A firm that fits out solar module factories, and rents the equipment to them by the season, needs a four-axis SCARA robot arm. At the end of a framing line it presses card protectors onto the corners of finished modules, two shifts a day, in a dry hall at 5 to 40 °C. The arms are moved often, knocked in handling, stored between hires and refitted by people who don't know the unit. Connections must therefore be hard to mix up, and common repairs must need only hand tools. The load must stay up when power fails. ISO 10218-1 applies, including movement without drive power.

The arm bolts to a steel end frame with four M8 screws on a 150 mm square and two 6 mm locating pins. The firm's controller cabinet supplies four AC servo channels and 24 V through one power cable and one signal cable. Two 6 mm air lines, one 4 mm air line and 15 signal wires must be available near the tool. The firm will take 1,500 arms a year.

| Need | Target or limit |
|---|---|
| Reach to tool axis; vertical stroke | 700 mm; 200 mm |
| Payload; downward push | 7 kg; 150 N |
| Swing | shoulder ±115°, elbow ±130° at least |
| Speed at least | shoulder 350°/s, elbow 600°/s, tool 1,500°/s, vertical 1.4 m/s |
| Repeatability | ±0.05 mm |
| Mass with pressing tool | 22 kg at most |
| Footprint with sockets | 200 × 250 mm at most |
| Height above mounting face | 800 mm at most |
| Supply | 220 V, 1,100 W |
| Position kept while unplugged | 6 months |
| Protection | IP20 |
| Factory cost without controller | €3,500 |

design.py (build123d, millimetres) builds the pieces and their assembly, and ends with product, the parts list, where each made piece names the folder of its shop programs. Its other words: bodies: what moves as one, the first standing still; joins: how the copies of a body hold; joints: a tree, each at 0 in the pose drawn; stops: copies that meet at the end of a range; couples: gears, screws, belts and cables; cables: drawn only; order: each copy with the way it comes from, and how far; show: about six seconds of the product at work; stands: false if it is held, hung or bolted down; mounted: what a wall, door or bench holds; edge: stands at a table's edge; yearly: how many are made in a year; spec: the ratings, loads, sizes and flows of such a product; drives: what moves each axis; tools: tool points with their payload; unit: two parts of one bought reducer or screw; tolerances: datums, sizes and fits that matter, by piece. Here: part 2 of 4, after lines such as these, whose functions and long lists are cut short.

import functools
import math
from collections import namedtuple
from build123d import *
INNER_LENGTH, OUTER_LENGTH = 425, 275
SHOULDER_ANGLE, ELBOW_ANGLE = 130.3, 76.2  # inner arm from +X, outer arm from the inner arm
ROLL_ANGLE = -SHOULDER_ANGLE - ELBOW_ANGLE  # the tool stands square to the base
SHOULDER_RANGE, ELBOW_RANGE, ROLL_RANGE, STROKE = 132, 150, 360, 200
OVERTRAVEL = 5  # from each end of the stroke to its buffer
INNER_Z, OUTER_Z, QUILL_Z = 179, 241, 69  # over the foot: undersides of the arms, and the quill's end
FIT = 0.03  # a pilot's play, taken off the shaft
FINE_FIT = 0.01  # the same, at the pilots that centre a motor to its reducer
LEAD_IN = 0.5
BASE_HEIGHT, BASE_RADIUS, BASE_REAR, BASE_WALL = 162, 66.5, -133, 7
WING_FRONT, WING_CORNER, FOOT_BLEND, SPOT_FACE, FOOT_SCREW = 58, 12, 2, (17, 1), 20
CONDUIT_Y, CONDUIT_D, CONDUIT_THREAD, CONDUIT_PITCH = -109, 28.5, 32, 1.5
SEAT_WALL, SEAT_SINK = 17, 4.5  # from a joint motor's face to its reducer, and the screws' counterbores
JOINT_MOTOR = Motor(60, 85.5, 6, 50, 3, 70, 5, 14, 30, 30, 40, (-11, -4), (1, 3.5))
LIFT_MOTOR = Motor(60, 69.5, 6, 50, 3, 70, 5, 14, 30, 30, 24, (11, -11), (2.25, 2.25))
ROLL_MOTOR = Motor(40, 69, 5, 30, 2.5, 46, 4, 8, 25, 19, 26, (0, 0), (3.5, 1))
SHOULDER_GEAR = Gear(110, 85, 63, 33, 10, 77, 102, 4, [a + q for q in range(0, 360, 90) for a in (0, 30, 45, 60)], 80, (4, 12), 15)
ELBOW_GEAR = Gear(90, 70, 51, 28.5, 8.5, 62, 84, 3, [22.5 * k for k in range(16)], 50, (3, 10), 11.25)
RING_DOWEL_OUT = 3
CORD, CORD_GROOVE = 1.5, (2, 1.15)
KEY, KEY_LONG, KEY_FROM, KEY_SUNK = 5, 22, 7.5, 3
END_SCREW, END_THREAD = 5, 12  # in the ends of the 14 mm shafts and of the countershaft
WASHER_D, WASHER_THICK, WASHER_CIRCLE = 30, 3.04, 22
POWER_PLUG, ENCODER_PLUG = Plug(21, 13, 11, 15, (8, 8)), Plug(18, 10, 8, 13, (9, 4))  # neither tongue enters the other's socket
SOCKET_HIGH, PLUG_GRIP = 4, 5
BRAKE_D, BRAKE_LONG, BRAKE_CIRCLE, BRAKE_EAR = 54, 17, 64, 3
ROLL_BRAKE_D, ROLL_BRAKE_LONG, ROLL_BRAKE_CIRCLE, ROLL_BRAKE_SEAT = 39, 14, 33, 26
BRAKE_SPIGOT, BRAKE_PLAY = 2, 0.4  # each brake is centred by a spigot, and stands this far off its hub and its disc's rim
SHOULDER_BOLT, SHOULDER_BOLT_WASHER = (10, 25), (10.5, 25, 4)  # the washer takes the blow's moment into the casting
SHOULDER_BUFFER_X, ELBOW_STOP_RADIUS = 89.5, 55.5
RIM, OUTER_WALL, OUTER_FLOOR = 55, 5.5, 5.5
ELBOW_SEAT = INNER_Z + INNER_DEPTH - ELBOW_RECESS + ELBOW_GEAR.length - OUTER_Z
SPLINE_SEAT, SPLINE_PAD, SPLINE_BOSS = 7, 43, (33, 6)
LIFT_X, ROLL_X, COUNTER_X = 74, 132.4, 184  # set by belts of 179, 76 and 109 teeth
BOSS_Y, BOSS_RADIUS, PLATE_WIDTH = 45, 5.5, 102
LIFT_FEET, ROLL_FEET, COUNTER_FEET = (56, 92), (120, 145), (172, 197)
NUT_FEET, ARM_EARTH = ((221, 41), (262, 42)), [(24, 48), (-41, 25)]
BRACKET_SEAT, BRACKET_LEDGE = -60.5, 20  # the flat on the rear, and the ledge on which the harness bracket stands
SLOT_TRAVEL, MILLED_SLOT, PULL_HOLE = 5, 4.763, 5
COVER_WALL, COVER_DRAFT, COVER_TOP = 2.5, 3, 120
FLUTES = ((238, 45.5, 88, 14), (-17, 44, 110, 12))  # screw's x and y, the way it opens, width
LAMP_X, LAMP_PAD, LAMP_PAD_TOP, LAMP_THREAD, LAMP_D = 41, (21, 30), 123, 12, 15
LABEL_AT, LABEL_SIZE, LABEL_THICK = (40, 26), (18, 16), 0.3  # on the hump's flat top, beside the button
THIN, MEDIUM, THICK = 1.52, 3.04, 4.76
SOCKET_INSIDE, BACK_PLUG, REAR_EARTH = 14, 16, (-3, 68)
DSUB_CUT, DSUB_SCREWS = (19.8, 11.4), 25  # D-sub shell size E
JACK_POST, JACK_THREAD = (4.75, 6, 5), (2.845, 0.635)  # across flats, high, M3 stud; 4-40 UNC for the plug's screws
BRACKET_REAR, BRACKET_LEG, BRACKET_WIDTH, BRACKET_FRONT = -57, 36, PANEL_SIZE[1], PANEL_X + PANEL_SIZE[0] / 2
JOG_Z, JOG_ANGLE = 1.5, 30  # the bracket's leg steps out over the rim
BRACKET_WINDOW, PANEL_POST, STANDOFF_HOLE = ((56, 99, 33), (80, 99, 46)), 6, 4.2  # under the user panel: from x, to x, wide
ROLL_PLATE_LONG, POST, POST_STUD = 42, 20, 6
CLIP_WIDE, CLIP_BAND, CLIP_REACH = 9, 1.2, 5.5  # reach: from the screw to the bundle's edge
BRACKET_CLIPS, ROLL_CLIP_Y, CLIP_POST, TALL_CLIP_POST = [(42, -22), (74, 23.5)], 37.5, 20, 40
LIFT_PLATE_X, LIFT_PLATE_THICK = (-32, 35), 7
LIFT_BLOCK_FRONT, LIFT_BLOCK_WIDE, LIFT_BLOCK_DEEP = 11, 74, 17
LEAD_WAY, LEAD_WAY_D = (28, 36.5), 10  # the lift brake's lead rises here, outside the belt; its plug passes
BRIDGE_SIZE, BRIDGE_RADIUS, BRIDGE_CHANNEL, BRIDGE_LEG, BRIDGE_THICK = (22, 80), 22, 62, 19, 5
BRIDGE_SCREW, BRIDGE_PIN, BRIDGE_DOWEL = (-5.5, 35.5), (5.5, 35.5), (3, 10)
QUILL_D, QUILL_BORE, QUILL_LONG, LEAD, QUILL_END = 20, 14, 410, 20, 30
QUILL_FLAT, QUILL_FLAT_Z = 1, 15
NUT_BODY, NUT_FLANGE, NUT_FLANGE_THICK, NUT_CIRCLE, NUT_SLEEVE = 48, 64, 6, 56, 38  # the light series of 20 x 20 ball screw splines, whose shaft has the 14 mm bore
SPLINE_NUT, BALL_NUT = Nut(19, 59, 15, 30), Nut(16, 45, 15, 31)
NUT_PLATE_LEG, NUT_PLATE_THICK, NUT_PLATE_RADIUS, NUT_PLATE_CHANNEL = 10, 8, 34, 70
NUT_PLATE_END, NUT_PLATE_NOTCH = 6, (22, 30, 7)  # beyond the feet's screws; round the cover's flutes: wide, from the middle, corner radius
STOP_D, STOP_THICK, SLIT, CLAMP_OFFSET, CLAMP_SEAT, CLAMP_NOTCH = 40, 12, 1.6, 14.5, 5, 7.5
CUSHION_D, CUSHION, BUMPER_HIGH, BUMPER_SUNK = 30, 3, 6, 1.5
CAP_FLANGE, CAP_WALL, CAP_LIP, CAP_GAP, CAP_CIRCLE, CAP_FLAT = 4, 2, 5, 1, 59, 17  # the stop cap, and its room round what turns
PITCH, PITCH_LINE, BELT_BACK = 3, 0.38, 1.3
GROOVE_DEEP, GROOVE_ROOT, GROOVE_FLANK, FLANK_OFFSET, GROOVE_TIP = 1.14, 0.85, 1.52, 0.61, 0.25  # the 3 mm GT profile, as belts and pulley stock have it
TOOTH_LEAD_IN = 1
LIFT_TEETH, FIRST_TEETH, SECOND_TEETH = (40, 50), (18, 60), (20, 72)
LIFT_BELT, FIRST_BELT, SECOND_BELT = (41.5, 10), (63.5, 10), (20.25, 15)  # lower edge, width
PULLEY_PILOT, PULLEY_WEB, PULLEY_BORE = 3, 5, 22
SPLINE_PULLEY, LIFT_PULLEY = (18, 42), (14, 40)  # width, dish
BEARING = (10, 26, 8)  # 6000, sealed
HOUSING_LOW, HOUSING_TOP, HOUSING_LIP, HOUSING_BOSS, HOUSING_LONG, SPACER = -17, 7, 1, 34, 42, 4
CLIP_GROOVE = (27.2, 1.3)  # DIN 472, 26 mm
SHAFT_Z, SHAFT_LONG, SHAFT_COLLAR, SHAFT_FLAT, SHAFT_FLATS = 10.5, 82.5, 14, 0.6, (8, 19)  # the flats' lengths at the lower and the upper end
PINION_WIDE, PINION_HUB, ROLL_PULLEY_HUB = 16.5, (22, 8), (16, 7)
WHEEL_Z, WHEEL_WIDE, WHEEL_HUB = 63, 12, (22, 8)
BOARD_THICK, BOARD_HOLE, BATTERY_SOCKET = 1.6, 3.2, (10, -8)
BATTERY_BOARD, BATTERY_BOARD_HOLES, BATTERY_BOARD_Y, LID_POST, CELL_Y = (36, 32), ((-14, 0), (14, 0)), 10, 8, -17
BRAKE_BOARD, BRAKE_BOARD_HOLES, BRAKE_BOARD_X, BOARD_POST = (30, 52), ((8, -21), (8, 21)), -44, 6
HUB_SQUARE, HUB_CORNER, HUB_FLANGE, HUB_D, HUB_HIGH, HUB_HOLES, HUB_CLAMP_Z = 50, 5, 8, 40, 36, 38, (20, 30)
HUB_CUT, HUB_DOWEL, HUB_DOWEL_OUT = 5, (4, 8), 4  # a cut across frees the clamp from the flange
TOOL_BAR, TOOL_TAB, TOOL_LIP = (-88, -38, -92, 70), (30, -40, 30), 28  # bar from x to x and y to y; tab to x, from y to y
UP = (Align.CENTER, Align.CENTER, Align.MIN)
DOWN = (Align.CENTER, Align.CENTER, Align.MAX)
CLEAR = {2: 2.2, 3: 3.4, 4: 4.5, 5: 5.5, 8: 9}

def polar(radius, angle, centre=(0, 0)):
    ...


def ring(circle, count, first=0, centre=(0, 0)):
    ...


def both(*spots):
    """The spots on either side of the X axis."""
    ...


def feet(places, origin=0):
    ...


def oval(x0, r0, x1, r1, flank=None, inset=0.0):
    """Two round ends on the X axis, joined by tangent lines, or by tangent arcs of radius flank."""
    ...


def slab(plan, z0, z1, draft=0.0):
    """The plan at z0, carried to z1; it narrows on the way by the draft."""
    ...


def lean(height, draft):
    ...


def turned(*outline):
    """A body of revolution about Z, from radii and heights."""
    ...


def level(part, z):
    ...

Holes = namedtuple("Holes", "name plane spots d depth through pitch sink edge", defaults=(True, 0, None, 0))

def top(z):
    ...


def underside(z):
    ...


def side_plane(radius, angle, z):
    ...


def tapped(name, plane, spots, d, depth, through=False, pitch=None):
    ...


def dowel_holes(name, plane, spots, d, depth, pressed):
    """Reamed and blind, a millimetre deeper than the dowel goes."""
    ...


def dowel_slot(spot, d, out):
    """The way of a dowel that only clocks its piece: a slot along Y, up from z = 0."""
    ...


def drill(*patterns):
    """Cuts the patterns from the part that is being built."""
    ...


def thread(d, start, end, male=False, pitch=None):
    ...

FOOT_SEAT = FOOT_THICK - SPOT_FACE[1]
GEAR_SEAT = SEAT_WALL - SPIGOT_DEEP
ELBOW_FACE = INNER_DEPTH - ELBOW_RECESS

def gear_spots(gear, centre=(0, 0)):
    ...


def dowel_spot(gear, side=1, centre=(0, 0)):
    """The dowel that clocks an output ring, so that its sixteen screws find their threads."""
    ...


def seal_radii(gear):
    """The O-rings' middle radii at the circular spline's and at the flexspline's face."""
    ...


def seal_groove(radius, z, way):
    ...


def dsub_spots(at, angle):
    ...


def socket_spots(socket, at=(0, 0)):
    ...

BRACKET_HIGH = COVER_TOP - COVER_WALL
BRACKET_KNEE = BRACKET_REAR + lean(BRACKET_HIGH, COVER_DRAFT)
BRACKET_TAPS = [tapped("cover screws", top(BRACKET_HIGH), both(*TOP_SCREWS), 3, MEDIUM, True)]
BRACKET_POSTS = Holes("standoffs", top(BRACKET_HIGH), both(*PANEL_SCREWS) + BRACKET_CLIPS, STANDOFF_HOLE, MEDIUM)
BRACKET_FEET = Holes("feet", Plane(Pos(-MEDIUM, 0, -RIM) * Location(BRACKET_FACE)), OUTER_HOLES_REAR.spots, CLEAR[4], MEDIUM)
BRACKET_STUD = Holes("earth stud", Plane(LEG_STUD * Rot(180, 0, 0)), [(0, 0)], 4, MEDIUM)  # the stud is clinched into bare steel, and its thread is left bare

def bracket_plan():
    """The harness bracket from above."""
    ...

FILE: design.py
def bent(corners, thickness):
    """The section of a strip that is bent at a radius of one thickness; corners lie on its middle line."""
    line = Wire.make_polygon(corners, close=False)
    middle = line.fillet_2d(1.5 * thickness, [v for v in line.vertices() if min((Vector(v) - Vector(corners[k])).length for k in (0, -1)) > 0.01])
    a, b = (middle.offset_2d(thickness / 2, side=side, closed=False) for side in (Side.LEFT, Side.RIGHT))
    ends = [Edge.make_line(p, min((b @ 0, b @ 1), key=lambda q: (q - p).length)) for p in (a @ 0, a @ 1)]
    return Face(Wire([*a.edges(), *b.edges(), *ends]))


def bracket_line():
    """Up from the ledge on the arm's rear, through the jog and the leg, to the top's front."""
    t, slope, jog = MEDIUM / 2, lean(1, COVER_DRAFT), lean(1, JOG_ANGLE)
    foot, leg = BRACKET_SEAT - t, BRACKET_REAR + t
    heel = (leg - foot + JOG_Z * jog) / (jog - slope)
    return [(foot, BRACKET_LEDGE - RIM), (foot, JOG_Z), (leg + heel * slope, heel), (BRACKET_KNEE + t - t * slope, BRACKET_HIGH - t), (BRACKET_FRONT, BRACKET_HIGH - t)]


def make_harness_bracket():
    """Carries the conduit's swivel, the button and the user panel, and closes the cover's slot."""
    with BuildPart() as bracket:
        extrude(Plane.XZ * bent(bracket_line(), MEDIUM), BRACKET_WIDTH, both=True)
        add(slab(bracket_plan(), -RIM, BRACKET_HIGH + 1), mode=Mode.INTERSECT)
        fillet(level(bracket, BRACKET_LEDGE - RIM).filter_by(Axis.X), 2)
        drill(*BRACKET_TAPS, BRACKET_POSTS, BRACKET_FEET, BRACKET_STUD)
    return bracket.part


ROLL_PLATE_TAPS = [tapped("motor screws", top(THICK), ring(ROLL_MOTOR.circle, 4, 45), 4, THICK, True), tapped("clip posts", top(THICK), both((0, ROLL_CLIP_Y)), 3, THICK, True)]
PULL_SPOTS = both((0, BOSS_Y))


def sliding_plan(x0, x1, slots, width):
    """A drive's plate, with the slots in which it slides to tension its belt."""
    with BuildSketch(mode=Mode.PRIVATE) as plan:
        with Locations(((x0 + x1) / 2, 0)):
            RectangleRounded(x1 - x0, PLATE_WIDTH, 5)
        with Locations(*slots):
            SlotCenterToCenter(SLOT_TRAVEL, width, mode=Mode.SUBTRACT)
    return plan.face()


def roll_plate_flat():
    with BuildSketch(mode=Mode.PRIVATE) as flat:
        add(sliding_plan(-ROLL_PLATE_LONG / 2, ROLL_PLATE_LONG / 2, feet(ROLL_FEET, ROLL_X), CLEAR[4]))
        Circle(ROLL_MOTOR.pilot / 2 + 0.2, mode=Mode.SUBTRACT)
        with Locations(*PULL_SPOTS):
            Circle(PULL_HOLE / 2, mode=Mode.SUBTRACT)
    return flat.face()


def make_roll_plate():
    """Holds the roll motor on four posts, over the lift belt."""
    with BuildPart() as plate:
        extrude(roll_plate_flat(), THICK, dir=(0, 0, 1))
        drill(*ROLL_PLATE_TAPS)
    return plate.part


HUB_SPOTS = ring(HUB_HOLES * math.sqrt(2), 4, 45)
TOOL_TAPS = [tapped("hub screws", top(0), HUB_SPOTS, 4, THICK, True)]
HUB_PIN_SPOTS = both((0, HUB_HOLES / 2))
TOOL_PINS = Holes("hub's dowels", top(0), HUB_PIN_SPOTS, HUB_DOWEL[0] + 0.03, THICK)


def tool_line():
    t, (_, _, near, far) = THICK / 2, TOOL_BAR
    return [(far, -t), (near + t, -t), (near + t, -TOOL_LIP)]


def tool_plan():
    (left, right, near, far), (tab, tab_near, tab_far) = TOOL_BAR, TOOL_TAB
    with BuildSketch(mode=Mode.PRIVATE) as plan:
        Polygon((left, near), (right, near), (right, tab_near), (tab, tab_near), (tab, tab_far), (right - 10, tab_far), (right - 10, far), (left, far), align=None)
        fillet(plan.vertices().filter_by(lambda v: v.Y > near + 1), 6)
        Circle(QUILL_BORE / 2, mode=Mode.SUBTRACT)
    return plan.face()


def make_tool_plate():
    """Its lip presses a card protector onto the module's corner."""
    with BuildPart() as plate:
        extrude(Plane.YZ * bent(tool_line(), THICK), 100, both=True)
        add(slab(tool_plan(), -TOOL_LIP - 1, 1), mode=Mode.INTERSECT)
        drill(*TOOL_TAPS, TOOL_PINS)
    return plate.part


# ---- Milled plates in the outer arm

LIFT_PLATE_HOLES = [
    tapped("motor screws", top(LIFT_PLATE_THICK), ring(LIFT_MOTOR.circle, 4, 45), 5, 10),
    Holes("force gauge", top(LIFT_PLATE_THICK), PULL_SPOTS, PULL_HOLE, LIFT_PLATE_THICK),
    Holes("brake's lead", top(LIFT_PLATE_THICK), [LEAD_WAY], LEAD_WAY_D, LIFT_PLATE_THICK),
]
BRAKE_EARS = ring(BRAKE_CIRCLE, 2, 90)
LIFT_BLOCK_TAPS = tapped("brake screws", underside(-LIFT_BLOCK_DEEP), BRAKE_EARS, 4, 10.5)


def lift_plate_plan():
    return sliding_plan(*LIFT_PLATE_X, feet(LIFT_FEET, LIFT_X), MILLED_SLOT)


def make_lift_plate():
    """One bore centres the lift motor above and its brake below; the belt leaves through the block's open side."""
    r, c, low, high = LIFT_MOTOR.pilot / 2, LEAD_IN, -LIFT_BLOCK_DEEP, LIFT_PLATE_THICK
    with BuildPart() as plate:
        extrude(lift_plate_plan(), high, dir=(0, 0, 1))
        with Locations((LIFT_BLOCK_FRONT, 0, 0)):
            Box(LIFT_BLOCK_FRONT - LIFT_PLATE_X[0], LIFT_BLOCK_WIDE, LIFT_BLOCK_DEEP, align=(Align.MAX, Align.CENTER, Align.MAX))
        add(turned((0, low), (r + c, low), (r, low + c), (r, high - c), (r + c, high), (0, high)), mode=Mode.SUBTRACT)
        drill(*LIFT_PLATE_HOLES, LIFT_BLOCK_TAPS)
        chamfer(plate.edges().filter_by(GeomType.CIRCLE).filter_by(lambda e: math.dist(tuple(e.arc_center)[:2], LEAD_WAY) < 0.01), LEAD_IN)
    return plate.part


BRIDGE_HIGH = BRIDGE_LEG + BRIDGE_THICK
BRIDGE_FEET = Holes("feet", underside(0), both(BRIDGE_SCREW), CLEAR[4], BRIDGE_HIGH)
BRIDGE_HOLE = dowel_holes("first dowel", underside(0), [BRIDGE_PIN], BRIDGE_DOWEL[0], BRIDGE_DOWEL[1] / 2, False)
BRIDGE_SLOT = (BRIDGE_PIN, BRIDGE_DOWEL[0], BRIDGE_DOWEL[1] / 2)
BRIDGE_TAPS = [tapped("brake screws", top(BRIDGE_HIGH), ring(ROLL_BRAKE_CIRCLE, 3), 3, BRIDGE_THICK, True), tapped("clip post", top(BRIDGE_HIGH), [BRIDGE_PIN], 3, POST_STUD + 1.5)]


def brake_plate_plan():
    with BuildSketch(mode=Mode.PRIVATE) as plan:
        RectangleRounded(*BRIDGE_SIZE, 3)
        Circle(BRIDGE_RADIUS)
        fillet(plan.vertices().filter_by(lambda v: 1 < abs(v.Y) < BRIDGE_RADIUS), 10)
    return plan.face()


def make_brake_plate():
    """A bridge, dowelled by a hole and a slot, that centres the roll brake over the countershaft. Without that brake the load would screw the quill down through the braked ball nut."""
    r, c = ROLL_BRAKE_SEAT / 2, LEAD_IN
    with BuildPart() as plate:
        extrude(brake_plate_plan(), BRIDGE_HIGH, dir=(0, 0, 1))
        Box(4 * BRIDGE_RADIUS, BRIDGE_CHANNEL, BRIDGE_LEG, align=UP, mode=Mode.SUBTRACT)
        add(turned((0, 0), (r, 0), (r, BRIDGE_HIGH - c), (r + c, BRIDGE_HIGH), (0, BRIDGE_HIGH)), mode=Mode.SUBTRACT)
        add(dowel_slot(*BRIDGE_SLOT), mode=Mode.SUBTRACT)
        drill(BRIDGE_FEET, BRIDGE_HOLE, *BRIDGE_TAPS)
    return plate.part


NUT_PLATE_HIGH = NUT_PLATE_LEG + NUT_PLATE_THICK
NUT_PLATE_SPOTS = both(*[(x - OUTER_LENGTH, y) for x, y in NUT_FEET])
NUT_LEG_FRONT = NUT_PLATE_SPOTS[-1][0] + NUT_PLATE_END + 1  # the front legs are cut square, and don't run out along the nose
BOARD_POST_SPOTS = [(x + BRAKE_BOARD_X, y) for x, y in BRAKE_BOARD_HOLES]
CAP_SPOTS = both(polar(CAP_CIRCLE / 2, 60), polar(CAP_CIRCLE / 2, 120))
NUT_PLATE_HOLES = [
    Holes("feet", underside(0), NUT_PLATE_SPOTS, CLEAR[4], NUT_PLATE_HIGH),
    tapped("ball nut screws", underside(NUT_PLATE_LEG), ring(NUT_CIRCLE, 6, 30), 4, NUT_PLATE_THICK, True),
    tapped("board posts and stop cap", underside(NUT_PLATE_LEG), BOARD_POST_SPOTS + CAP_SPOTS, 3, NUT_PLATE_THICK, True),
]


def nut_plate_plan():
    (rear, _), _, (front, y), _ = NUT_PLATE_SPOTS
    wide, floor, corner = NUT_PLATE_NOTCH
    with BuildSketch(mode=Mode.PRIVATE) as plan:
        with Locations(((rear + front) / 2, 0)):
            RectangleRounded(front - rear + 2 * NUT_PLATE_END, 2 * y + 8.5, 4)
        Circle(NUT_PLATE_RADIUS)
        fillet(plan.vertices().filter_by(lambda v: abs(math.hypot(v.X, v.Y) - NUT_PLATE_RADIUS) < 0.01 and v.X < 0), 8)
        with Locations(*both((FLUTES[0][0] - OUTER_LENGTH, floor + wide))):
            RectangleRounded(wide, 2 * wide, corner, mode=Mode.SUBTRACT)
    return plan.face()


def make_nut_plate():
    r, z = NUT_BODY / 2, NUT_PLATE_LEG
    with BuildPart() as plate:
        extrude(nut_plate_plan(), NUT_PLATE_HIGH, dir=(0, 0, 1))
        Box(200, NUT_PLATE_CHANNEL, NUT_PLATE_LEG, align=UP, mode=Mode.SUBTRACT)
        with Locations((NUT_LEG_FRONT, 0, 0)):
            Box(NUT_BODY, PLATE_WIDTH, NUT_PLATE_LEG, align=(Align.MIN, Align.CENTER, Align.MIN), mode=Mode.SUBTRACT)
        add(turned((0, z), (r + LEAD_IN, z), (r, z + LEAD_IN), (r, NUT_PLATE_HIGH), (0, NUT_PLATE_HIGH)), mode=Mode.SUBTRACT)
        drill(*NUT_PLATE_HOLES)
    return plate.part


QUILL_FOOT = QUILL_Z - OUTER_Z
RAISE = (SPLINE_SEAT + SPLINE_NUT.nose - SPLINE_NUT.length) - (QUILL_FOOT + QUILL_END + STOP_THICK + CUSHION)
LOWER = RAISE - STROKE - 2 * OVERTRAVEL
CAP_HIGH = QUILL_FOOT + QUILL_LONG - STOP_THICK + LOWER - BUMPER_HIGH + BUMPER_SUNK - RIM - NUT_PLATE_HIGH
CAP_BORE = QUILL_D + 2 * CAP_GAP
CAP_HOLES = Holes("screws", top(CAP_FLANGE), CAP_SPOTS, CLEAR[3], CAP_FLANGE)


def stop_cap_outlines():
    """Radii and heights of the outside and the bumper's seat, from the top, and of the inside, from the flange."""
    pilot, room, step, floor = NUT_BODY / 2, NUT_SLEEVE / 2 + CAP_GAP, BALL_NUT.body - NUT_PLATE_THICK + CAP_GAP, CAP_HIGH - BUMPER_SUNK
    outside = [(room + CAP_WALL - LEAD_IN, CAP_HIGH), (room + CAP_WALL, CAP_HIGH - LEAD_IN), (room + CAP_WALL, step + CAP_WALL + 1), (pilot + CAP_WALL, step + CAP_WALL),
               (pilot + CAP_WALL, CAP_FLANGE), (NUT_PLATE_RADIUS, CAP_FLANGE), (NUT_PLATE_RADIUS, 0)]
    seat = [(CUSHION_D / 2, CAP_HIGH), (CUSHION_D / 2, floor), (CAP_BORE / 2, floor)]
    inside = [(pilot + LEAD_IN, 0), (pilot, LEAD_IN), (pilot, step), (room, step), (room, CAP_HIGH - CAP_LIP), (CAP_BORE / 2, CAP_HIGH - CAP_LIP)]
    return outside, seat, inside


def make_stop_cap():
    """Stands still over the turning ball nut, and carries the bumper on which the upper collar lands. Its flat clears the cover's nose."""
    outside, seat, inside = stop_cap_outlines()
    with BuildPart() as cap:
        add(turned(*outside, *inside, *seat[::-1]))
        with Locations((CAP_FLAT, 0, CAP_FLANGE)):
            Box(NUT_BODY, NUT_FLANGE, CAP_HIGH, align=(Align.MIN, Align.CENTER, Align.MIN), mode=Mode.SUBTRACT)
        drill(CAP_HOLES)
    return cap.part


BEARING_Z = (HOUSING_LOW + HOUSING_LIP, HOUSING_LOW + HOUSING_LIP + BEARING[2] + SPACER)
CLIP_Z = BEARING_Z[1] + BEARING[2]
LIP_BORE = 22
HOUSING_HOLES = [tapped("bridge screws", top(HOUSING_TOP), both(BRIDGE_SCREW), 4, HOUSING_TOP, True), Holes("force gauge", top(HOUSING_TOP), PULL_SPOTS, PULL_HOLE, HOUSING_TOP)]
HOUSING_PINS = Holes("bridge's dowels", top(HOUSING_TOP), both(BRIDGE_PIN), BRIDGE_DOWEL[0] - 0.02, HOUSING_TOP)


def housing_plan():
    return sliding_plan(-HOUSING_LONG / 2, HOUSING_LONG / 2, feet(COUNTER_FEET, COUNTER_X), MILLED_SLOT)


def make_countershaft_housing():
    r, lip, (groove, wide) = BEARING[1] / 2, LIP_BORE / 2, CLIP_GROOVE
    with BuildPart() as housing:
        extrude(housing_plan(), HOUSING_TOP, dir=(0, 0, 1))
        Cylinder(HOUSING_BOSS / 2, -HOUSING_LOW, align=DOWN)
        add(turned((0, HOUSING_LOW), (lip, HOUSING_LOW), (lip, BEARING_Z[0]), (r, BEARING_Z[0]), (r, CLIP_Z), (groove / 2, CLIP_Z), (groove / 2, CLIP_Z + wide), (r, CLIP_Z + wide),
                   (r, HOUSING_TOP - LEAD_IN), (r + LEAD_IN, HOUSING_TOP), (0, HOUSING_TOP)), mode=Mode.SUBTRACT)
        drill(*HOUSING_HOLES, HOUSING_PINS)
    return housing.part


SPACER_D = (BEARING[1] - 0.2, LIP_BORE)


def make_bearing_spacer():
    with BuildPart() as spacer:
        Cylinder(SPACER_D[0] / 2, SPACER, align=UP)
        Cylinder(SPACER_D[1] / 2, SPACER, align=UP, mode=Mode.SUBTRACT)
    return spacer.part


# ---- Pulleys: the large ones are turned from toothed GT pulley stock

def tip_radius(teeth):
    return teeth * PITCH / (2 * math.pi) - PITCH_LINE


@functools.cache
def toothed(teeth):
    """A pulley's outline. Each groove is the belt's tooth: a round root between two hollow flanks."""
    tip = tip_radius(teeth)
    root = Vector(tip - GROOVE_DEEP + GROOVE_ROOT, 0)
    slant = math.degrees(math.asin(FLANK_OFFSET / (GROOVE_FLANK - GROOVE_ROOT)))
    heel = root + Vector(*polar(GROOVE_ROOT, 180 - slant))
    with BuildSketch(mode=Mode.PRIVATE) as groove:
        with BuildLine():
            flank = JernArc(heel, polar(1, 90 - slant), GROOVE_FLANK, slant - 100)
            mirror(flank, Plane.XZ)
            ThreePointArc(heel, (tip - GROOVE_DEEP, 0), (heel.X, -heel.Y))
            Line(flank @ 1, ((flank @ 1).X, -(flank @ 1).Y))
        make_face()
    with BuildSketch(mode=Mode.PRIVATE) as outline:
        Circle(tip)
        with PolarLocations(0, teeth):
            add(groove.sketch, mode=Mode.SUBTRACT)
        fillet(outline.vertices().filter_by(lambda v: math.hypot(v.X, v.Y) > tip - 0.01), GROOVE_TIP)
    return outline.face()


def toothed_rim(teeth, wide, lower_lead_in):
    """The teeth's ends are chamfered, so that the belt slips on."""
    r, a, b = tip_radius(teeth) + 0.5, lower_lead_in + 0.5, TOOTH_LEAD_IN + 0.5
    with BuildPart(mode=Mode.PRIVATE) as rim:
        extrude(toothed(teeth), wide, dir=(0, 0, 1))
        add(turned((0, 0), (r - a, 0), (r, a), (r, wide - b), (r - b, wide), (0, wide)), mode=Mode.INTERSECT)
    return rim.part


def nut_pulley_holes(nut):
    return Holes("nut screws", top(PULLEY_PILOT + PULLEY_WEB), ring(nut.circle, 4, 45), CLEAR[4], PULLEY_WEB)


def nut_pulley(teeth, size, nut):
    """It is centred on the nut's end and screwed to its face."""
    (wide, dish), r, web = size, NUT_SLEEVE / 2, PULLEY_PILOT + PULLEY_WEB
    with BuildPart() as pulley:
        add(toothed_rim(teeth, wide, TOOTH_LEAD_IN))
        add(turned((0, 0), (r + LEAD_IN, 0), (r, LEAD_IN), (r, PULLEY_PILOT), (PULLEY_BORE / 2, PULLEY_PILOT), (PULLEY_BORE / 2, web), (dish / 2, web), (dish / 2, wide), (0, wide)), mode=Mode.SUBTRACT)
        drill(nut_pulley_holes(nut))
    return pulley.part


def make_spline_pulley():
    return nut_pulley(SECOND_TEETH[1], SPLINE_PULLEY, SPLINE_NUT)


def make_ball_nut_pulley():
    return nut_pulley(LIFT_TEETH[1], LIFT_PULLEY, BALL_NUT)


WHEEL_NECK = WHEEL_Z - RIM - CLIP_Z
WHEEL_SCREW_Z = WHEEL_WIDE + WHEEL_HUB[1] / 2
WHEEL_TAPS = [tapped("set screw", side_plane(WHEEL_HUB[0] / 2, angle, WHEEL_SCREW_Z), [(0, 0)], 4, WHEEL_HUB[0] / 2 - 3, True) for angle in (0, 90)]


def make_countershaft_pulley():
    r, high = BEARING[0] / 2, WHEEL_WIDE + WHEEL_HUB[1]
    with BuildPart() as pulley:
        add(toothed_rim(FIRST_TEETH[1], WHEEL_WIDE, LEAD_IN))
        Cylinder(WHEEL_HUB[0] / 2, high, align=UP)
        Cylinder(SHAFT_COLLAR / 2, WHEEL_NECK, align=DOWN)
        add(turned((0, -WHEEL_NECK), (r + LEAD_IN, -WHEEL_NECK), (r, LEAD_IN - WHEEL_NECK), (r, high), (0, high)), mode=Mode.SUBTRACT)
        drill(*WHEEL_TAPS)
    return pulley.part


JOURNAL, SHAFT_END, JOURNAL_RELIEF = BEARING[0] + 0.004, BEARING[0] - FIT, (9.6, 1.5)  # the journal is ground to 10 k5; the wheel's run-out, across and wide
PINION_LONG = PINION_HUB[1] + PINION_WIDE + 2  # with its two flanges
JOURNAL_FROM, JOURNAL_END = (RIM + z - SHAFT_Z for z in (BEARING_Z[0], CLIP_Z))
SHAFT_TAP = tapped("end screw", top(SHAFT_LONG), [(0, 0)], END_SCREW, END_THREAD)


def countershaft_outlines():
    """From each end to the collar, which lies between the pinion and the lower bearing."""
    j, e, collar = JOURNAL / 2, SHAFT_END / 2, SHAFT_COLLAR / 2
    lower = [(e - LEAD_IN, 0), (e, LEAD_IN), (e, PINION_LONG), (collar, PINION_LONG)]
    upper = [(e - LEAD_IN, SHAFT_LONG), (e, SHAFT_LONG - LEAD_IN), (e, JOURNAL_END), (j, JOURNAL_END - 0.2), (j, JOURNAL_FROM), (collar, JOURNAL_FROM)]
    return lower, upper


def make_countershaft():
    """Its end screw clamps the brake's hub, the pulley and the bearings' inner rings against the collar."""
    lower, upper = countershaft_outlines()
    with BuildPart() as shaft:
        add(turned((0, 0), *lower, *upper[::-1], (0, SHAFT_LONG)))
        add(Pos(0, 0, JOURNAL_FROM) * sleeve(JOURNAL_RELIEF[0], SHAFT_COLLAR, JOURNAL_RELIEF[1]), mode=Mode.SUBTRACT)
        for z, long in zip((0, SHAFT_LONG), SHAFT_FLATS):
            with Locations((BEARING[0] / 2 - SHAFT_FLAT, 0, z)):
                Box(5, 10, 2 * long, align=(Align.MIN, Align.CENTER, Align.CENTER), mode=Mode.SUBTRACT)
        drill(SHAFT_TAP)
    return shaft.part


# ---- Clamps on the quill

def clamp_plane(z):
    return Plane((CLAMP_OFFSET, CLAMP_SEAT, z), x_dir=(1, 0, 0), z_dir=(0, 1, 0))


def slit_clamp(heights, low, high):
    """Bores and slits the part that is being built, for a tangent M4 screw at each height."""
    r = QUILL_D / 2
    add(turned((0, low), (r, low), (r, high - LEAD_IN), (r + LEAD_IN, high), (0, high)), mode=Mode.SUBTRACT)
    add(Solid.make_box(HUB_SQUARE, SLIT, high, Plane((0, -SLIT / 2, low))), mode=Mode.SUBTRACT)
    with BuildSketch(mode=Mode.PRIVATE) as notch:
        with Locations((r, 0)):
            SlotCenterToCenter(2 * r, CLAMP_NOTCH)
    screw = turned((0, 0), (CLEAR[4] / 2, 0), (CLEAR[4] / 2, -CLAMP_SEAT), (2, -CLAMP_SEAT), (2, -STOP_D), (0, -STOP_D))
    add([clamp_plane(z) * cutter for z in heights for cutter in (slab(notch.face(), 0, STOP_D), screw)], mode=Mode.SUBTRACT)


def make_stop_collar():
    with BuildPart() as collar:
        Cylinder(STOP_D / 2, STOP_THICK, align=UP)
        chamfer(collar.edges().filter_by(GeomType.CIRCLE), LEAD_IN)
        slit_clamp([STOP_THICK / 2], 0, STOP_THICK)
    return collar.part


HUB_BOLTS = Holes("plate screws", underside(0), HUB_SPOTS, CLEAR[4], HUB_FLANGE)
HUB_PINS = dowel_holes("plate's dowels", underside(0), HUB_PIN_SPOTS, HUB_DOWEL[0], HUB_DOWEL[1] - HUB_DOWEL_OUT, True)
HUB_TAP = tapped("set screw", side_plane(HUB_D / 2, 180, HUB_FLANGE + QUILL_FLAT_Z), [(0, 0)], 5, (HUB_D - QUILL_D) / 2 + 1, True)


def make_tool_hub():
    """The quill's end bears on the bore's floor, which sets the tool's height. The flange is not slit, so the hub comes off with its plate on."""
    with BuildPart() as hub:
        with BuildSketch():
            RectangleRounded(HUB_SQUARE, HUB_SQUARE, HUB_CORNER)
        extrude(amount=HUB_FLANGE)
        Cylinder(HUB_D / 2, HUB_HIGH, align=UP)
        Cylinder(QUILL_BORE / 2, HUB_FLANGE, align=UP, mode=Mode.SUBTRACT)
        with Locations((0, 0, HUB_FLANGE)):
            Box(HUB_D, 2 * HUB_D, HUB_CUT, align=(Align.MIN, Align.CENTER, Align.MIN), mode=Mode.SUBTRACT)
        slit_clamp(HUB_CLAMP_Z, HUB_FLANGE, HUB_HIGH)
        drill(HUB_BOLTS, HUB_PINS, HUB_TAP)
    return hub.part


# ---- Boards

def board(size, holes):
    with BuildPart() as bare:
        with BuildSketch():
            Rectangle(*size)
            with Locations(*holes):
                Circle(BOARD_HOLE / 2, mode=Mode.SUBTRACT)
        extrude(amount=BOARD_THICK)
    return bare.part


def make_battery_board():
    return board(BATTERY_BOARD, BATTERY_BOARD_HOLES)


def make_brake_board():
    return board(BRAKE_BOARD, BRAKE_BOARD_HOLES)


# ---- Bought parts

def hexagon(flats, z0, z1):
    with BuildPart(mode=Mode.PRIVATE) as prism:
        with BuildSketch(top(z0)):
            RegularPolygon(flats / 2, 6, major_radius=False)
        extrude(amount=z1 - z0)
    return prism.part


@functools.cache
def cap_screw(d, length):
    head, key = {2: (3.8, 1.5), 3: (5.5, 2.5), 4: (7, 3), 5: (8.5, 4), 8: (13, 6), 10: (16, 8)}[d]
    with BuildPart() as screw:
        add(turned((0, -length), (d / 2, -length), (d / 2, 0), (head / 2, 0), (head / 2, 0.9 * d), (head / 2 - 0.1 * d, d), (0, d)))
        add(hexagon(key, 0.45 * d, d), mode=Mode.SUBTRACT)
    return screw.part


@functools.cache
def button_screw(d, length):
    head, high, key = {3: (5.7, 1.65, 2), 4: (7.6, 2.2, 2.5)}[d]
    with BuildPart() as screw:
        add(turned((0, -length), (d / 2, -length), (d / 2, 0), (head / 2, 0), (head / 2, 0.15 * high), (0.45 * head, 0.4 * high), (0.6 * key, high), (0, high)))
        add(hexagon(key, 0.35 * high, high), mode=Mode.SUBTRACT)
    return screw.part


def set_screw(d, length):
    with BuildPart() as screw:
        add(turned((0, -length), (0.38 * d, -length), (d / 2, 0.12 * d - length), (d / 2, 0), (0, 0)))
        add(hexagon(d / 2, -d / 2, 0), mode=Mode.SUBTRACT)
    return screw.part


def sleeve(bore, outside, high):
    with BuildPart() as part:
        Cylinder(outside / 2, high, align=UP)
        Cylinder(bore / 2, high, align=UP, mode=Mode.SUBTRACT)
    return part.part


def nut(d, flats, high):
    with BuildPart() as part:
        add(hexagon(flats, 0, high))
        Cylinder(d / 2, high, align=UP, mode=Mode.SUBTRACT)
    return part.part


def keyway(motor, z0, z1):
    return Solid.make_box(motor.shaft / 2 + KEY - KEY_SUNK + 0.3, KEY, z1 - z0, Plane((0, -KEY / 2, z0)))


def make_key():
    with BuildPart() as key:
        with BuildSketch(Plane.YZ.offset(JOINT_MOTOR.shaft / 2 - KEY_SUNK)):
            with Locations((0, KEY_FROM + KEY_LONG / 2)):
                SlotOverall(KEY_LONG, KEY, rotation=90)
        extrude(amount=KEY)
    return key.part

def motor_sockets(motor):
    """The power and the encoder socket, on the motor's +X side, each with its plug."""
    places = zip(motor.sockets, (-0.42 * motor.length, 13 - motor.length), (POWER_PLUG, ENCODER_PLUG))
    return [(Pos(motor.frame / 2 + SOCKET_HIGH, y, z) * Rot(0, 90, 0) * Rot(0, 0, 90), plug) for y, z, plug in places]


def plug_tongue(plug, key, play):
    a, b = (side / 2 + play for side in plug.tongue)
    left, right = key
    return Solid.extrude(Face(Wire.make_polygon([(-a, -b), (a, -b), (a, b - right), (a - right, b), (left - a, b), (-a, b - left)])), (0, 0, -3 - play))


def motor_case(motor):
    """Flange at z = 0, shaft toward +Z; stator, bearings and encoder are inside."""
    with BuildPart() as case:
        with BuildSketch():
            RectangleRounded(motor.frame, motor.frame, motor.frame / 12)
        extrude(amount=-motor.length)
        chamfer(level(case, -motor.length), 1.5)
        Cylinder((motor.pilot - FINE_FIT) / 2, motor.pilot_high, align=UP)
        with BuildSketch(top(-motor.flange)):
            with PolarLocations(motor.circle / 2 + 5, 4, 45):
                SlotCenterToCenter(10, 2.1 * motor.screw)
        extrude(amount=-motor.length, mode=Mode.SUBTRACT)
        drill(Holes("flange", top(0), ring(motor.circle, 4, 45), CLEAR[motor.screw], motor.flange))
        add(turned((0, motor.pilot_high), *[(r + 0.05 + 0.4 * (r > motor.shaft), z) for r, z in rotor_outline(motor, 0.5)], (0, rotor_outline(motor, 0.5)[-1][1])), mode=Mode.SUBTRACT)
        for socket, plug in motor_sockets(motor):
            add(socket * Solid.make_box(plug.long, plug.wide, SOCKET_HIGH + 1, Plane((-plug.long / 2, -plug.wide / 2, -SOCKET_HIGH - 1))))
            add(socket * plug_tongue(plug, motor.key, 0.1), mode=Mode.SUBTRACT)
            drill(Holes("plug", Plane(socket), ring(plug.screws, 2), 2, SOCKET_HIGH))
    return case.part


def rotor_outline(motor, play=0.0):
    r, front = motor.shaft / 2, -14
    back = front - motor.stack
    return [(r, motor.pilot_high if play else motor.reach), (r, front + play), (motor.rotor / 2, front + play), (motor.rotor / 2, back - play), (r, back - play), (r, 6 - motor.length - play / 5)]


def motor_rotor(motor):
    with BuildPart() as rotor:
        outline = rotor_outline(motor)
        add(turned((0, motor.reach), *outline, (0, outline[-1][1])))
        chamfer(level(rotor, motor.reach), LEAD_IN)
        if motor.shaft > 10:
            add(make_key(), mode=Mode.SUBTRACT)
            drill(tapped("end", top(motor.reach), [(0, 0)], END_SCREW, END_THREAD))
        else:
            with Locations((motor.shaft / 2 - 0.5, 0, motor.reach)):
                Box(2, motor.shaft, 18, align=(Align.MIN, Align.CENTER, Align.MAX), mode=Mode.SUBTRACT)
    return rotor.part


def motor_threads(motor):
    return [thread(2, (socket * Pos(x, y, 0)).position, (socket * Pos(x, y, -SOCKET_HIGH)).position) for socket, plug in motor_sockets(motor) for x, y in ring(plug.screws, 2)]


def motor_plug(size, key):
    with BuildPart() as plug:
        with BuildSketch():
            RectangleRounded(size.long, size.wide, 1)
        extrude(amount=size.high)
        add(plug_tongue(size, key, 0))
        drill(Holes("screws", top(size.high), ring(size.screws, 2), CLEAR[2], size.high, sink=(4.2, size.high - PLUG_GRIP)))
    return plug.part


def race(gear, play):
    """The crossed rollers' track on the bearing's inner ring."""
    r, middle = (gear.spline - FINE_FIT) / 2 + play, (gear.thick + gear.length - 3) / 2
    return [(r, middle - 3 - play), (r + 3, middle - play), (r + 3, middle + play + 0.1), (r, middle + 3.1 + play)]


def circular_spline(gear):
    """With the bearing's inner ring; its mounting face is z = 0."""
    r, bore, end = (gear.spline - FINE_FIT) / 2, gear.bore / 2, gear.length - 3.5
    with BuildPart() as spline:
        add(turned((bore + 0.3, 0), (r - LEAD_IN, 0), (r, LEAD_IN), *race(gear, 0), (r, end), (bore + 2, end), (bore + 2, gear.thick), (bore + 0.3, gear.thick)))
        add(seal_groove(seal_radii(gear)[0], 0, 1), mode=Mode.SUBTRACT)
        drill(Holes("screws", underside(0), ring(gear.inner_circle, 12), gear.screw, 11))
    return spline.part


def flexspline(gear, grooved):
    """The toothed hat, with the bearing's outer ring and its lip seal. The O-ring's groove is in whichever face looks up."""
    r, bore, out, low, end = (gear.spline - FINE_FIT) / 2 + 0.05, gear.bore / 2, gear.outside / 2 - FIT / 2, gear.thick + 1, gear.length
    with BuildPart() as spline:
        add(turned((bore - 0.6, 1), (bore + 0.2, 1), (bore + 0.2, end - 3), (r, end - 3), *race(gear, 0.05)[::-1], (r, low), (out, low), (out, end - LEAD_IN), (out - LEAD_IN, end), (bore - 0.6, end)))
        if grooved:
            add(seal_groove(seal_radii(gear)[1], end, -1), mode=Mode.SUBTRACT)
        drill(Holes("screws", top(end), gear_spots(gear), gear.screw, 13), dowel_holes("dowel", top(end), [dowel_spot(gear)], gear.dowel[0], gear.dowel[1] - RING_DOWEL_OUT, True))
    return spline.part


def gear_threads(gear, output):
    if output:
        return [thread(gear.screw, (x, y, gear.length), (x, y, gear.length - 13)) for x, y in gear_spots(gear)]
    return [thread(gear.screw, (x, y, 0), (x, y, 11)) for x, y in ring(gear.inner_circle, 12)]


HUB_END = JOINT_MOTOR.reach - SEAT_WALL


def wave_generator(gear):
    """The cam with its thin ball bearing. It floats on an Oldham coupling on the keyed hub, and so centres itself in the flexspline."""
    bore, hub, cam = JOINT_MOTOR.shaft / 2 + 0.01, WASHER_D / 2, gear.bore / 2 - 0.7
    with BuildPart() as wave:
        coupling = [(hub, -3), (hub + 3, -3), (hub + 3, 1)]
        add(turned((bore, LEAD_IN - 5), (bore + LEAD_IN, -5), (hub, -5), *coupling, (cam, 1), (cam, gear.thick), (cam - 5, gear.thick), (cam - 5, gear.thick - 2), (hub, gear.thick - 2), (hub, HUB_END), (bore, HUB_END)))
        add(keyway(JOINT_MOTOR, -5, HUB_END), mode=Mode.SUBTRACT)
        drill(Holes("washer", top(HUB_END), ring(WASHER_CIRCLE, 3, 60), 3, 9))
    return wave.part


def o_ring(radius):
    with BuildPart() as seal:
        Torus(radius, CORD / 2)
    return seal.part


LIFT_FACE, ROLL_FACE = RIM + LIFT_PLATE_THICK, RIM + POST + THICK
LIFT_HUB_END = LIFT_PLATE_THICK + LIFT_BLOCK_DEEP - LIFT_MOTOR.reach  # from the brake's seat: the motor shaft's end
ROLL_HUB_FROM, ROLL_HUB_END = (z - RIM - HOUSING_TOP - BRIDGE_HIGH for z in (WHEEL_Z + WHEEL_WIDE + WHEEL_HUB[1], SHAFT_Z + SHAFT_LONG + 0.5))


def brake_disc_outline(hub, rim, way, play=0.0):
    """The friction disc on its hub; way points from the brake's seat into the brake. With play, the room that it runs in."""
    near, far = way * (3.5 - play / 2), way * (5.5 + play / 2)
    return [(hub + play, near), (rim + play, near), (rim + play, far), (hub + play, far)]


def make_brake():
    """Coil, springs and plates; z = 0 is its seat, with the spigot toward the motor."""
    spigot, bore = (LIFT_MOTOR.pilot - FIT) / 2, 10 + BRAKE_PLAY
    with BuildPart() as brake:
        Cylinder(BRAKE_D / 2, BRAKE_LONG, align=DOWN)
        with BuildSketch():
            SlotCenterToCenter(BRAKE_CIRCLE, 9, rotation=90)
        extrude(amount=-BRAKE_EAR)
        add(sleeve(2 * spigot - 5, 2 * spigot, BRAKE_SPIGOT))
        add(turned((0, 0), (bore, 0), *brake_disc_outline(10, 23, -1, BRAKE_PLAY), (bore, -BRAKE_LONG), (0, -BRAKE_LONG)), mode=Mode.SUBTRACT)
        drill(Holes("ears", top(0), BRAKE_EARS, CLEAR[4], BRAKE_EAR))
    return brake.part


def make_brake_disc():
    """Its keyed hub is held between the pulley and the washer on the shaft's end."""
    bore = LIFT_MOTOR.shaft / 2 + 0.01
    with BuildPart() as disc:
        add(turned((bore, BRAKE_SPIGOT), (10, BRAKE_SPIGOT), *brake_disc_outline(10, 23, -1), (10, LIFT_HUB_END), (bore, LIFT_HUB_END)))
        add(keyway(LIFT_MOTOR, LIFT_HUB_END, BRAKE_SPIGOT), mode=Mode.SUBTRACT)
    return disc.part


def make_roll_brake():
    """Coil, springs and plates; it stands on z = 0, with its spigot below."""
    bore = 8 + BRAKE_PLAY
    with BuildPart() as brake:
        Cylinder(ROLL_BRAKE_D / 2, ROLL_BRAKE_LONG, align=UP)
        Cylinder((ROLL_BRAKE_SEAT - FIT) / 2, BRAKE_SPIGOT, align=DOWN)
        add(turned((0, -BRAKE_SPIGOT), (bore, -BRAKE_SPIGOT), *brake_disc_outline(8, 13.5, 1, BRAKE_PLAY), (bore, ROLL_BRAKE_LONG), (0, ROLL_BRAKE_LONG)), mode=Mode.SUBTRACT)
        drill(Holes("screws", top(ROLL_BRAKE_LONG), ring(ROLL_BRAKE_CIRCLE, 3), CLEAR[3], ROLL_BRAKE_LONG))
    return brake.part


def make_roll_brake_disc():
    """Its hub is bored to the countershaft's flat, and is clamped on the pulley by the end screw."""
    bore = BEARING[0] / 2
    with BuildPart() as disc:
        add(turned((bore, ROLL_HUB_FROM), (8, ROLL_HUB_FROM), *brake_disc_outline(8, 13.5, 1), (8, ROLL_HUB_END), (bore, ROLL_HUB_END)))
        with Locations((bore - SHAFT_FLAT + 0.02, 0, ROLL_HUB_FROM)):
            Box(1.5, 7, ROLL_HUB_END - ROLL_HUB_FROM, align=(Align.MIN, Align.CENTER, Align.MIN))
    return disc.part


# The flanged pulleys, in their shafts' frames: where the teeth begin, and where the set screw lies
LIFT_TEETH_Z, ROLL_TEETH_Z = LIFT_FACE - sum(LIFT_BELT) - 0.5, ROLL_FACE - sum(FIRST_BELT) - 0.5
LIFT_SCREW_Z, ROLL_SCREW_Z, PINION_SCREW_Z = LIFT_TEETH_Z + 6, ROLL_TEETH_Z + 15.5, PINION_LONG - PINION_HUB[1] / 2
KEY_TOP, FLAT_TOP = LIFT_MOTOR.shaft / 2 + KEY - KEY_SUNK, ROLL_MOTOR.shaft / 2 - 0.5


def flanged_pulley(teeth, shaft, z, wide, hub, screw, screw_z):
    """With a hub it has two set screws; without, a keyway and one."""
    with BuildPart() as pulley:
        extrude(Pos(0, 0, z) * toothed(teeth), wide, dir=(0, 0, 1))
        with Locations((0, 0, z - 1), (0, 0, z + wide)):
            Cylinder(tip_radius(teeth) + 2.7, 1, align=UP)
        if hub:
            with Locations((0, 0, z + wide + 1)):
                Cylinder(hub[0] / 2, hub[1], align=UP)
        else:
            add(keyway(LIFT_MOTOR, z - 1, z + wide + 1), mode=Mode.SUBTRACT)
        Cylinder(shaft / 2 + 0.01, 100, mode=Mode.SUBTRACT)
        drill(*[Holes("set screw", side_plane(20, angle, screw_z), [(0, 0)], screw, 18) for angle in ((0, 90) if hub else (0,))])
    return pulley.part


def hub_threads(d, hub, shaft, z):
    return [thread(d, (*polar(hub[0] / 2, angle), z), (*polar(shaft / 2, angle), z)) for angle in (0, 90)]


def belt(x0, teeth0, x1, teeth1, width):
    """Drawn without its teeth, on the pulleys' tips."""
    loop = (x0, tip_radius(teeth0) + BELT_BACK, x1, tip_radius(teeth1) + BELT_BACK)
    with BuildPart() as band:
        extrude(oval(*loop), width, dir=(0, 0, 1))
        extrude(oval(*loop, inset=BELT_BACK), width, dir=(0, 0, 1), mode=Mode.SUBTRACT)
    return band.part


GROOVE_AT, GROOVE_RADIUS, TRACK_FROM, TRACK_TURNS = QUILL_D / 2 + 0.7, 1.6, 50, 17


def make_quill():
    """A hollow shaft with four spline grooves and a ball track; a set screw on the flat clocks the tool."""
    track = Edge.make_helix(LEAD, LEAD, GROOVE_AT + 0.2, center=(0, 0, TRACK_FROM))
    turn = Solid.sweep(Face(Wire.make_circle(GROOVE_RADIUS, Plane(track @ 0, z_dir=track % 0))), track, is_frenet=True)
    with BuildPart() as quill:
        Cylinder(QUILL_D / 2 - 0.01, QUILL_LONG, align=UP)
        Cylinder(QUILL_BORE / 2, QUILL_LONG, align=UP, mode=Mode.SUBTRACT)
        with Locations(*ring(2 * GROOVE_AT, 4, 45)):
            Cylinder(GROOVE_RADIUS, QUILL_LONG, align=UP, mode=Mode.SUBTRACT)
        add([Pos(0, 0, k * LEAD) * turn for k in range(TRACK_TURNS)], rotation=(0, 0, 45), mode=Mode.SUBTRACT)
        with Locations((QUILL_FLAT - QUILL_D / 2, 0, QUILL_FLAT_Z)):
            Box(2, QUILL_D, 10, align=(Align.MAX, Align.CENTER, Align.CENTER), mode=Mode.SUBTRACT)
            Cone(0, 1.5, 1.5, rotation=(0, -90, 0), align=DOWN, mode=Mode.SUBTRACT)
    return quill.part


def nut_race(size, play):
    r = NUT_SLEEVE / 2 + play
    return [(r, 2 + play), (r + 2, 2 + play), (r + 2, 4 - size.body - play), (r, 4 - size.body - play)]


def nut_ring(size):
    """A quill nut's flanged bearing ring. The flange's seat is z = 0, and the pulley's end is toward +Z."""
    r, body, flange = NUT_SLEEVE / 2 + 0.05, (NUT_BODY - FIT) / 2, NUT_FLANGE / 2
    with BuildPart() as outer:
        add(turned((r, -size.body), (body, -size.body), (body, 0), (flange, 0), (flange, NUT_FLANGE_THICK), (r, NUT_FLANGE_THICK), *nut_race(size, 0.05)))
        drill(Holes("screws", top(NUT_FLANGE_THICK), ring(NUT_CIRCLE, 6), CLEAR[4], NUT_FLANGE_THICK))
    return outer.part


def quill_nut(size, splined):
    r, bore, end = (NUT_SLEEVE - FIT) / 2, QUILL_D / 2 + 0.03, size.nose - size.length
    with BuildPart() as inner:
        add(turned((bore, end), (bore, size.nose), (r - LEAD_IN, size.nose), (r, size.nose - LEAD_IN), *nut_race(size, -FIT / 2), (r, end)))
        if splined:
            with Locations(*[(x, y, end + 5) for x, y in ring(2 * GROOVE_AT, 4, 45)]):
                Cylinder(GROOVE_RADIUS - 0.04, size.length - 16, align=UP)
        drill(Holes("pulley", top(size.nose), ring(size.circle, 4, 45), 4, 9))
    return inner.part


def nut_threads(size):
    return [thread(4, (x, y, size.nose), (x, y, size.nose - 9)) for x, y in ring(size.circle, 4, 45)]


def make_circlip():
    with BuildPart() as clip:
        add(sleeve(LIP_BORE + 0.5, CLIP_GROOVE[0], 1.2))
        Box(CLIP_GROOVE[0], 5, 1.2, align=(Align.MIN, Align.CENTER, Align.MIN), mode=Mode.SUBTRACT)
    return clip.part


def blanking_plug(d):
    """Its rib is squeezed in the hole."""
    with BuildPart() as plug:
        r = d / 2 - 0.2
        add(turned((0, 1.2), (r + 1, 1.2), (r + 2, 0), (r, 0), (r, -2), (r + 0.4, -2.5), (r + 0.4, -3.5), (r - 0.2, -5), (r - 1.2, -5), (r - 1.2, 0), (0, 0)))
    return plug.part


FITTING_HIGH, FITTING_THREAD, FITTING_BORE = 37, 10, 24


def conduit_fitting(swivel):
    r, bore, hose, high = CONDUIT_THREAD / 2, FITTING_BORE / 2, CONDUIT_D / 2 + 0.25, FITTING_HIGH - 3 * swivel
    with BuildPart() as fitting:
        skirt, collar = ([(24, 0), (24, 7), (22.5, 9), (21, 22)], 21.5) if swivel else ([(21.5, 0), (21.5, 14), (18.5, 16)], 19)
        add(turned((0, -FITTING_THREAD), (r, -FITTING_THREAD), (r, 0), *skirt, (collar - 1.5, high - 7), (collar, high - 6), (collar, high - 1), (collar - 1, high), (0, high)))
        if not swivel:
            add(hexagon(46, 0, 9))
        add(turned((0, -FITTING_THREAD), (bore, -FITTING_THREAD), (bore, 10), (hose, 10), (hose, high), (0, high)), mode=Mode.SUBTRACT)
    return fitting.part


AIR_INSIDE = 12


def air_fitting(size, lugs=False):
    """A bulkhead push-in union with its dust cap; with lugs, a bayonet coupling, which doesn't take a bare tube."""
    tube, d, flats = size
    with BuildPart() as fitting:
        add(hexagon(flats, 0, 5))
        add(turned((0, -AIR_INSIDE), (d / 2, -AIR_INSIDE), (d / 2, 1.5 * tube + 3), (d / 2 + 1.5, 1.5 * tube + 4), (d / 2 + 1.5, 1.5 * tube + 6), (0, 1.5 * tube + 6)))
        if lugs:
            with Locations((0, 0, tube)):
                Box(d + 3, 3, 4, align=UP)
        with Locations((0, 0, -AIR_INSIDE)):
            Cylinder(tube / 2 + 0.05, AIR_INSIDE, align=UP, mode=Mode.SUBTRACT)
    return fitting.part


def make_dsub():
    with BuildPart() as dsub:
        with BuildSketch():
            RectangleRounded(30.8, 12.5, 1)
            with Locations(*dsub_spots((0, 0), 0)):
                Circle(1.6, mode=Mode.SUBTRACT)
        extrude(amount=1)
        with BuildSketch() as shell:
            Trapezoid(17, 8, 80)
            fillet(shell.vertices(), 2)
        extrude(amount=1 + JACK_POST[1])
        with BuildSketch():
            RectangleRounded(DSUB_CUT[0] - 0.8, DSUB_CUT[1] - 0.8, 2)
        extrude(amount=-8)
    return dsub.part


def make_jack_post():
    """Holds a D-sub to its panel, and takes a locking screw of the user's plug."""
    flats, high, long = JACK_POST
    with BuildPart() as jack:
        add(hexagon(flats, 0, high))
        Cylinder(3 / 2, long, align=DOWN)
        drill(Holes("thread", top(high), [(0, 0)], JACK_THREAD[0], high - 1))
    return jack.part


def flange_socket(size):
    """A feed-through: the controller's cable goes into its front, and the harness's keyed plug into its back."""
    r = size.shell / 2
    with BuildPart() as socket:
        with BuildSketch():
            RectangleRounded(size.square, size.square, 4)
        extrude(amount=3)
        back = [(0, -SOCKET_INSIDE - BACK_PLUG), (r - 3, -SOCKET_INSIDE - BACK_PLUG), (r - 3, -SOCKET_INSIDE), (r, -SOCKET_INSIDE)]
        add(turned(*back, (r, 18), (r - 2, 18), (r - 2, 6), (0, 6)))
        with Locations((*polar(r - 2, size.key), 6)):
            Box(3, 2.5, 12, rotation=(0, 0, size.key), align=UP)
        drill(Holes("screws", top(3), socket_spots(size), CLEAR[3], 3))
    return socket.part


LAMP_INSIDE, LAMP_BEZEL = 16, LAMP_PAD_TOP - BRACKET_HIGH + 5


def make_lamp_button():
    r, z = LAMP_D / 2, LAMP_BEZEL
    with BuildPart() as lamp:
        add(turned((0, -LAMP_INSIDE), (LAMP_THREAD / 2, -LAMP_INSIDE), (LAMP_THREAD / 2, 0), (r, 0), (r, z), (r - 1, z + 2.5), (4, z + 4), (0, z + 4.5)))
    return lamp.part


def make_button_label():
    """Tells whoever presses the button to hold the tool up first."""
    with BuildPart() as label:
        with BuildSketch():
            RectangleRounded(*LABEL_SIZE, 1)
        extrude(amount=LABEL_THICK)
    return label.part


LUG_THICK = 0.8


def make_earth_lug():
    with BuildPart() as lug:
        with BuildSketch():
            Circle(4)
            with Locations((6, 0)):
                Rectangle(12, 4)
            Circle(2.15, mode=Mode.SUBTRACT)
        extrude(amount=LUG_THICK)
    return lug.part


def post(d, flats, high):
    with BuildPart() as standoff:
        add(hexagon(flats, 0, high))
        Cylinder(d / 2, POST_STUD, align=DOWN)
        drill(Holes("thread", top(high), [(0, 0)], d, min(high - 1, 10)))
    return standoff.part


def post_threads(d, high):
    return [thread(d, (0, 0, 0), (0, 0, -POST_STUD), True), thread(d, (0, 0, high), (0, 0, max(1, high - 10)))]


def clip_loop(bore):
    """The middle of a cable clip's loop, whose axis lies along X; its screw is at the origin."""
    return Pos(0, CLIP_REACH + bore / 2, CLIP_BAND + bore / 2)


def cable_clip(bore):
    with BuildPart() as clip:
        with BuildSketch():
            Circle(CLIP_WIDE / 2)
            Rectangle(CLIP_WIDE, CLIP_REACH + bore / 2 - 1, align=(Align.CENTER, Align.MIN))
            Circle(CLEAR[3] / 2, mode=Mode.SUBTRACT)
        extrude(amount=CLIP_BAND)
        with Locations(clip_loop(bore) * Rot(0, 90, 0)):
            Cylinder(bore / 2 + CLIP_BAND, CLIP_WIDE)
            Cylinder(bore / 2, CLIP_WIDE, mode=Mode.SUBTRACT)
    return clip.part


def dowel(d, length):
    with BuildPart() as pin:
        Cylinder(d / 2, length, align=UP)
        chamfer(pin.edges().filter_by(GeomType.CIRCLE), 0.3)
    return pin.part


def stud(d, length):
    with BuildPart() as pin:
        Cylinder(d / 2, length, align=UP)
        chamfer(level(pin, length), 0.45)
    return pin.part


CELL = (14.5, 25)


def make_cell():
    with BuildPart() as cell:
        Cylinder(CELL[0] / 2, CELL[1], rotation=(0, 90, 0))
    return cell.part


def make_cell_clip():
    with BuildPart() as clip:
        with BuildSketch(Plane.YZ):
            Circle(CELL[0] / 2 + 1.2)
            with Locations((0, -CELL[0] / 2 - 1.5)):
                Rectangle(16, 2, align=(Align.CENTER, Align.MIN))
            Circle(CELL[0] / 2, mode=Mode.SUBTRACT)
            with Locations((0, CELL[0] / 2)):
                Rectangle(12.5, 8, mode=Mode.SUBTRACT)
        extrude(amount=6, both=True)
    return clip.part


# ---- Where the pieces stand

WASHER, M8_WASHER, LOCK_WASHER, LIFT_END_WASHER, ROLL_END_WASHER = (4.3, 9, 0.8), (8.4, 16, 1.6), (4.3, 8, 0.5), (5.5, 18, 2), (5.3, 15, 1.2)
PANEL_WASHER = (3.2, 6, 0.4)
OVER, ABOUT = Rot(180, 0, 0), Rot(0, 0, 180)
BENCH_Z = FOOT_SCREW - M8_WASHER[2] - FOOT_SEAT  # the foot screws go so deep into the line's steel frame
BASE = Pos(0, 0, BENCH_Z)
INNER = BASE * Pos(0, 0, INNER_Z) * Rot(0, 0, SHOULDER_ANGLE)
OUTER = INNER * Pos(INNER_LENGTH, 0, OUTER_Z - INNER_Z) * Rot(0, 0, ELBOW_ANGLE)
FLANGE = BASE * Pos(0, 0, BASE_HEIGHT)
SHOULDER_SPLINE = FLANGE * Pos(0, 0, GEAR_SEAT) * Rot(0, 0, -90)
SHOULDER_OUTPUT = FLANGE * Pos(0, 0, GEAR_SEAT) * Rot(0, 0, SHOULDER_ANGLE)
ELBOW_SPLINE = OUTER * Pos(0, 0, ELBOW_SEAT) * Rot(0, 0, -90) * OVER  # the motor's plugs look to the open side
ELBOW_OUTPUT = INNER * Pos(INNER_LENGTH, 0, ELBOW_FACE + ELBOW_GEAR.length) * OVER
SPLINES = (SHOULDER_SPLINE, ELBOW_SPLINE)
SHOULDER_PIN, ELBOW_PIN = (frame * Pos(*dowel_spot(gear), gear.length + RING_DOWEL_OUT) * OVER for frame, gear in ((SHOULDER_OUTPUT, SHOULDER_GEAR), (ELBOW_OUTPUT, ELBOW_GEAR)))
SHOULDER_MOTOR, ELBOW_MOTOR = (spline * Pos(0, 0, -SEAT_WALL) for spline in SPLINES)
LIFT_PLATE = OUTER * Pos(LIFT_X, 0, RIM)
LIFT_DRIVE = LIFT_PLATE * Pos(0, 0, LIFT_PLATE_THICK) * Rot(0, 0, -90) * OVER
BRAKE = LIFT_PLATE * Pos(0, 0, -LIFT_BLOCK_DEEP)
ROLL_PLATE = OUTER * Pos(ROLL_X, 0, RIM + POST)
ROLL_DRIVE = ROLL_PLATE * Pos(0, 0, THICK) * OVER
MOTORS = ((SHOULDER_MOTOR, JOINT_MOTOR), (ELBOW_MOTOR, JOINT_MOTOR), (LIFT_DRIVE, LIFT_MOTOR), (ROLL_DRIVE, ROLL_MOTOR))
PLUGS = [(frame * socket, plug) for frame, motor in MOTORS for socket, plug in motor_sockets(motor)]
HOUSING = OUTER * Pos(COUNTER_X, 0, RIM)
BRAKE_PLATE = HOUSING * Pos(0, 0, HOUSING_TOP)
ROLL_BRAKE = BRAKE_PLATE * Pos(0, 0, BRIDGE_HIGH)
COUNTERSHAFT, WHEEL = (OUTER * Pos(COUNTER_X, 0, z) for z in (SHAFT_Z, WHEEL_Z))
PINION = COUNTERSHAFT * Pos(0, 0, PINION_LONG) * OVER
LIFT_END, ROLL_END = LIFT_DRIVE * Pos(0, 0, LIFT_MOTOR.reach), ROLL_BRAKE * Pos(0, 0, ROLL_HUB_END)
SPLINE_RING = OUTER * Pos(OUTER_LENGTH, 0, SPLINE_SEAT)
SPLINE = SPLINE_RING * Rot(0, 0, ROLL_ANGLE)
NUT_PLATE = OUTER * Pos(OUTER_LENGTH, 0, RIM)
BALL = NUT_PLATE * Pos(0, 0, NUT_PLATE_LEG) * Rot(0, 0, 30) * OVER
NUT_PULLEYS = [frame * Pos(0, 0, size.nose - PULLEY_PILOT) for frame, size in ((SPLINE, SPLINE_NUT), (BALL, BALL_NUT))]
QUILL = SPLINE * Pos(0, 0, QUILL_FOOT - SPLINE_SEAT)
COLLARS = [QUILL * Pos(0, 0, z) * Rot(0, 0, 90) for z in (QUILL_END, QUILL_LONG - STOP_THICK)]
STOP_CAP = NUT_PLATE * Pos(0, 0, NUT_PLATE_HIGH)
SHOULDER_STOP, ELBOW_STOP = INNER * Pos(SHOULDER_BUFFER_X, 0, -SHOULDER_BOLT_WASHER[2]) * OVER, OUTER * Pos(ELBOW_STOP_RADIUS, 0, 0) * OVER
HUB = QUILL * Pos(0, 0, -HUB_FLANGE)
COVER = OUTER * Pos(0, 0, RIM)
USER_PANEL = COVER * Pos(0, 0, BRACKET_HIGH - MEDIUM + PANEL_POST)
USER_FACE = USER_PANEL * Pos(0, 0, MEDIUM)
SWIVEL, GLAND = COVER * Pos(0, 0, BRACKET_HIGH), FLANGE * Pos(0, CONDUIT_Y)
LAMP = COVER * Pos(LAMP_X, 0, BRACKET_HIGH)
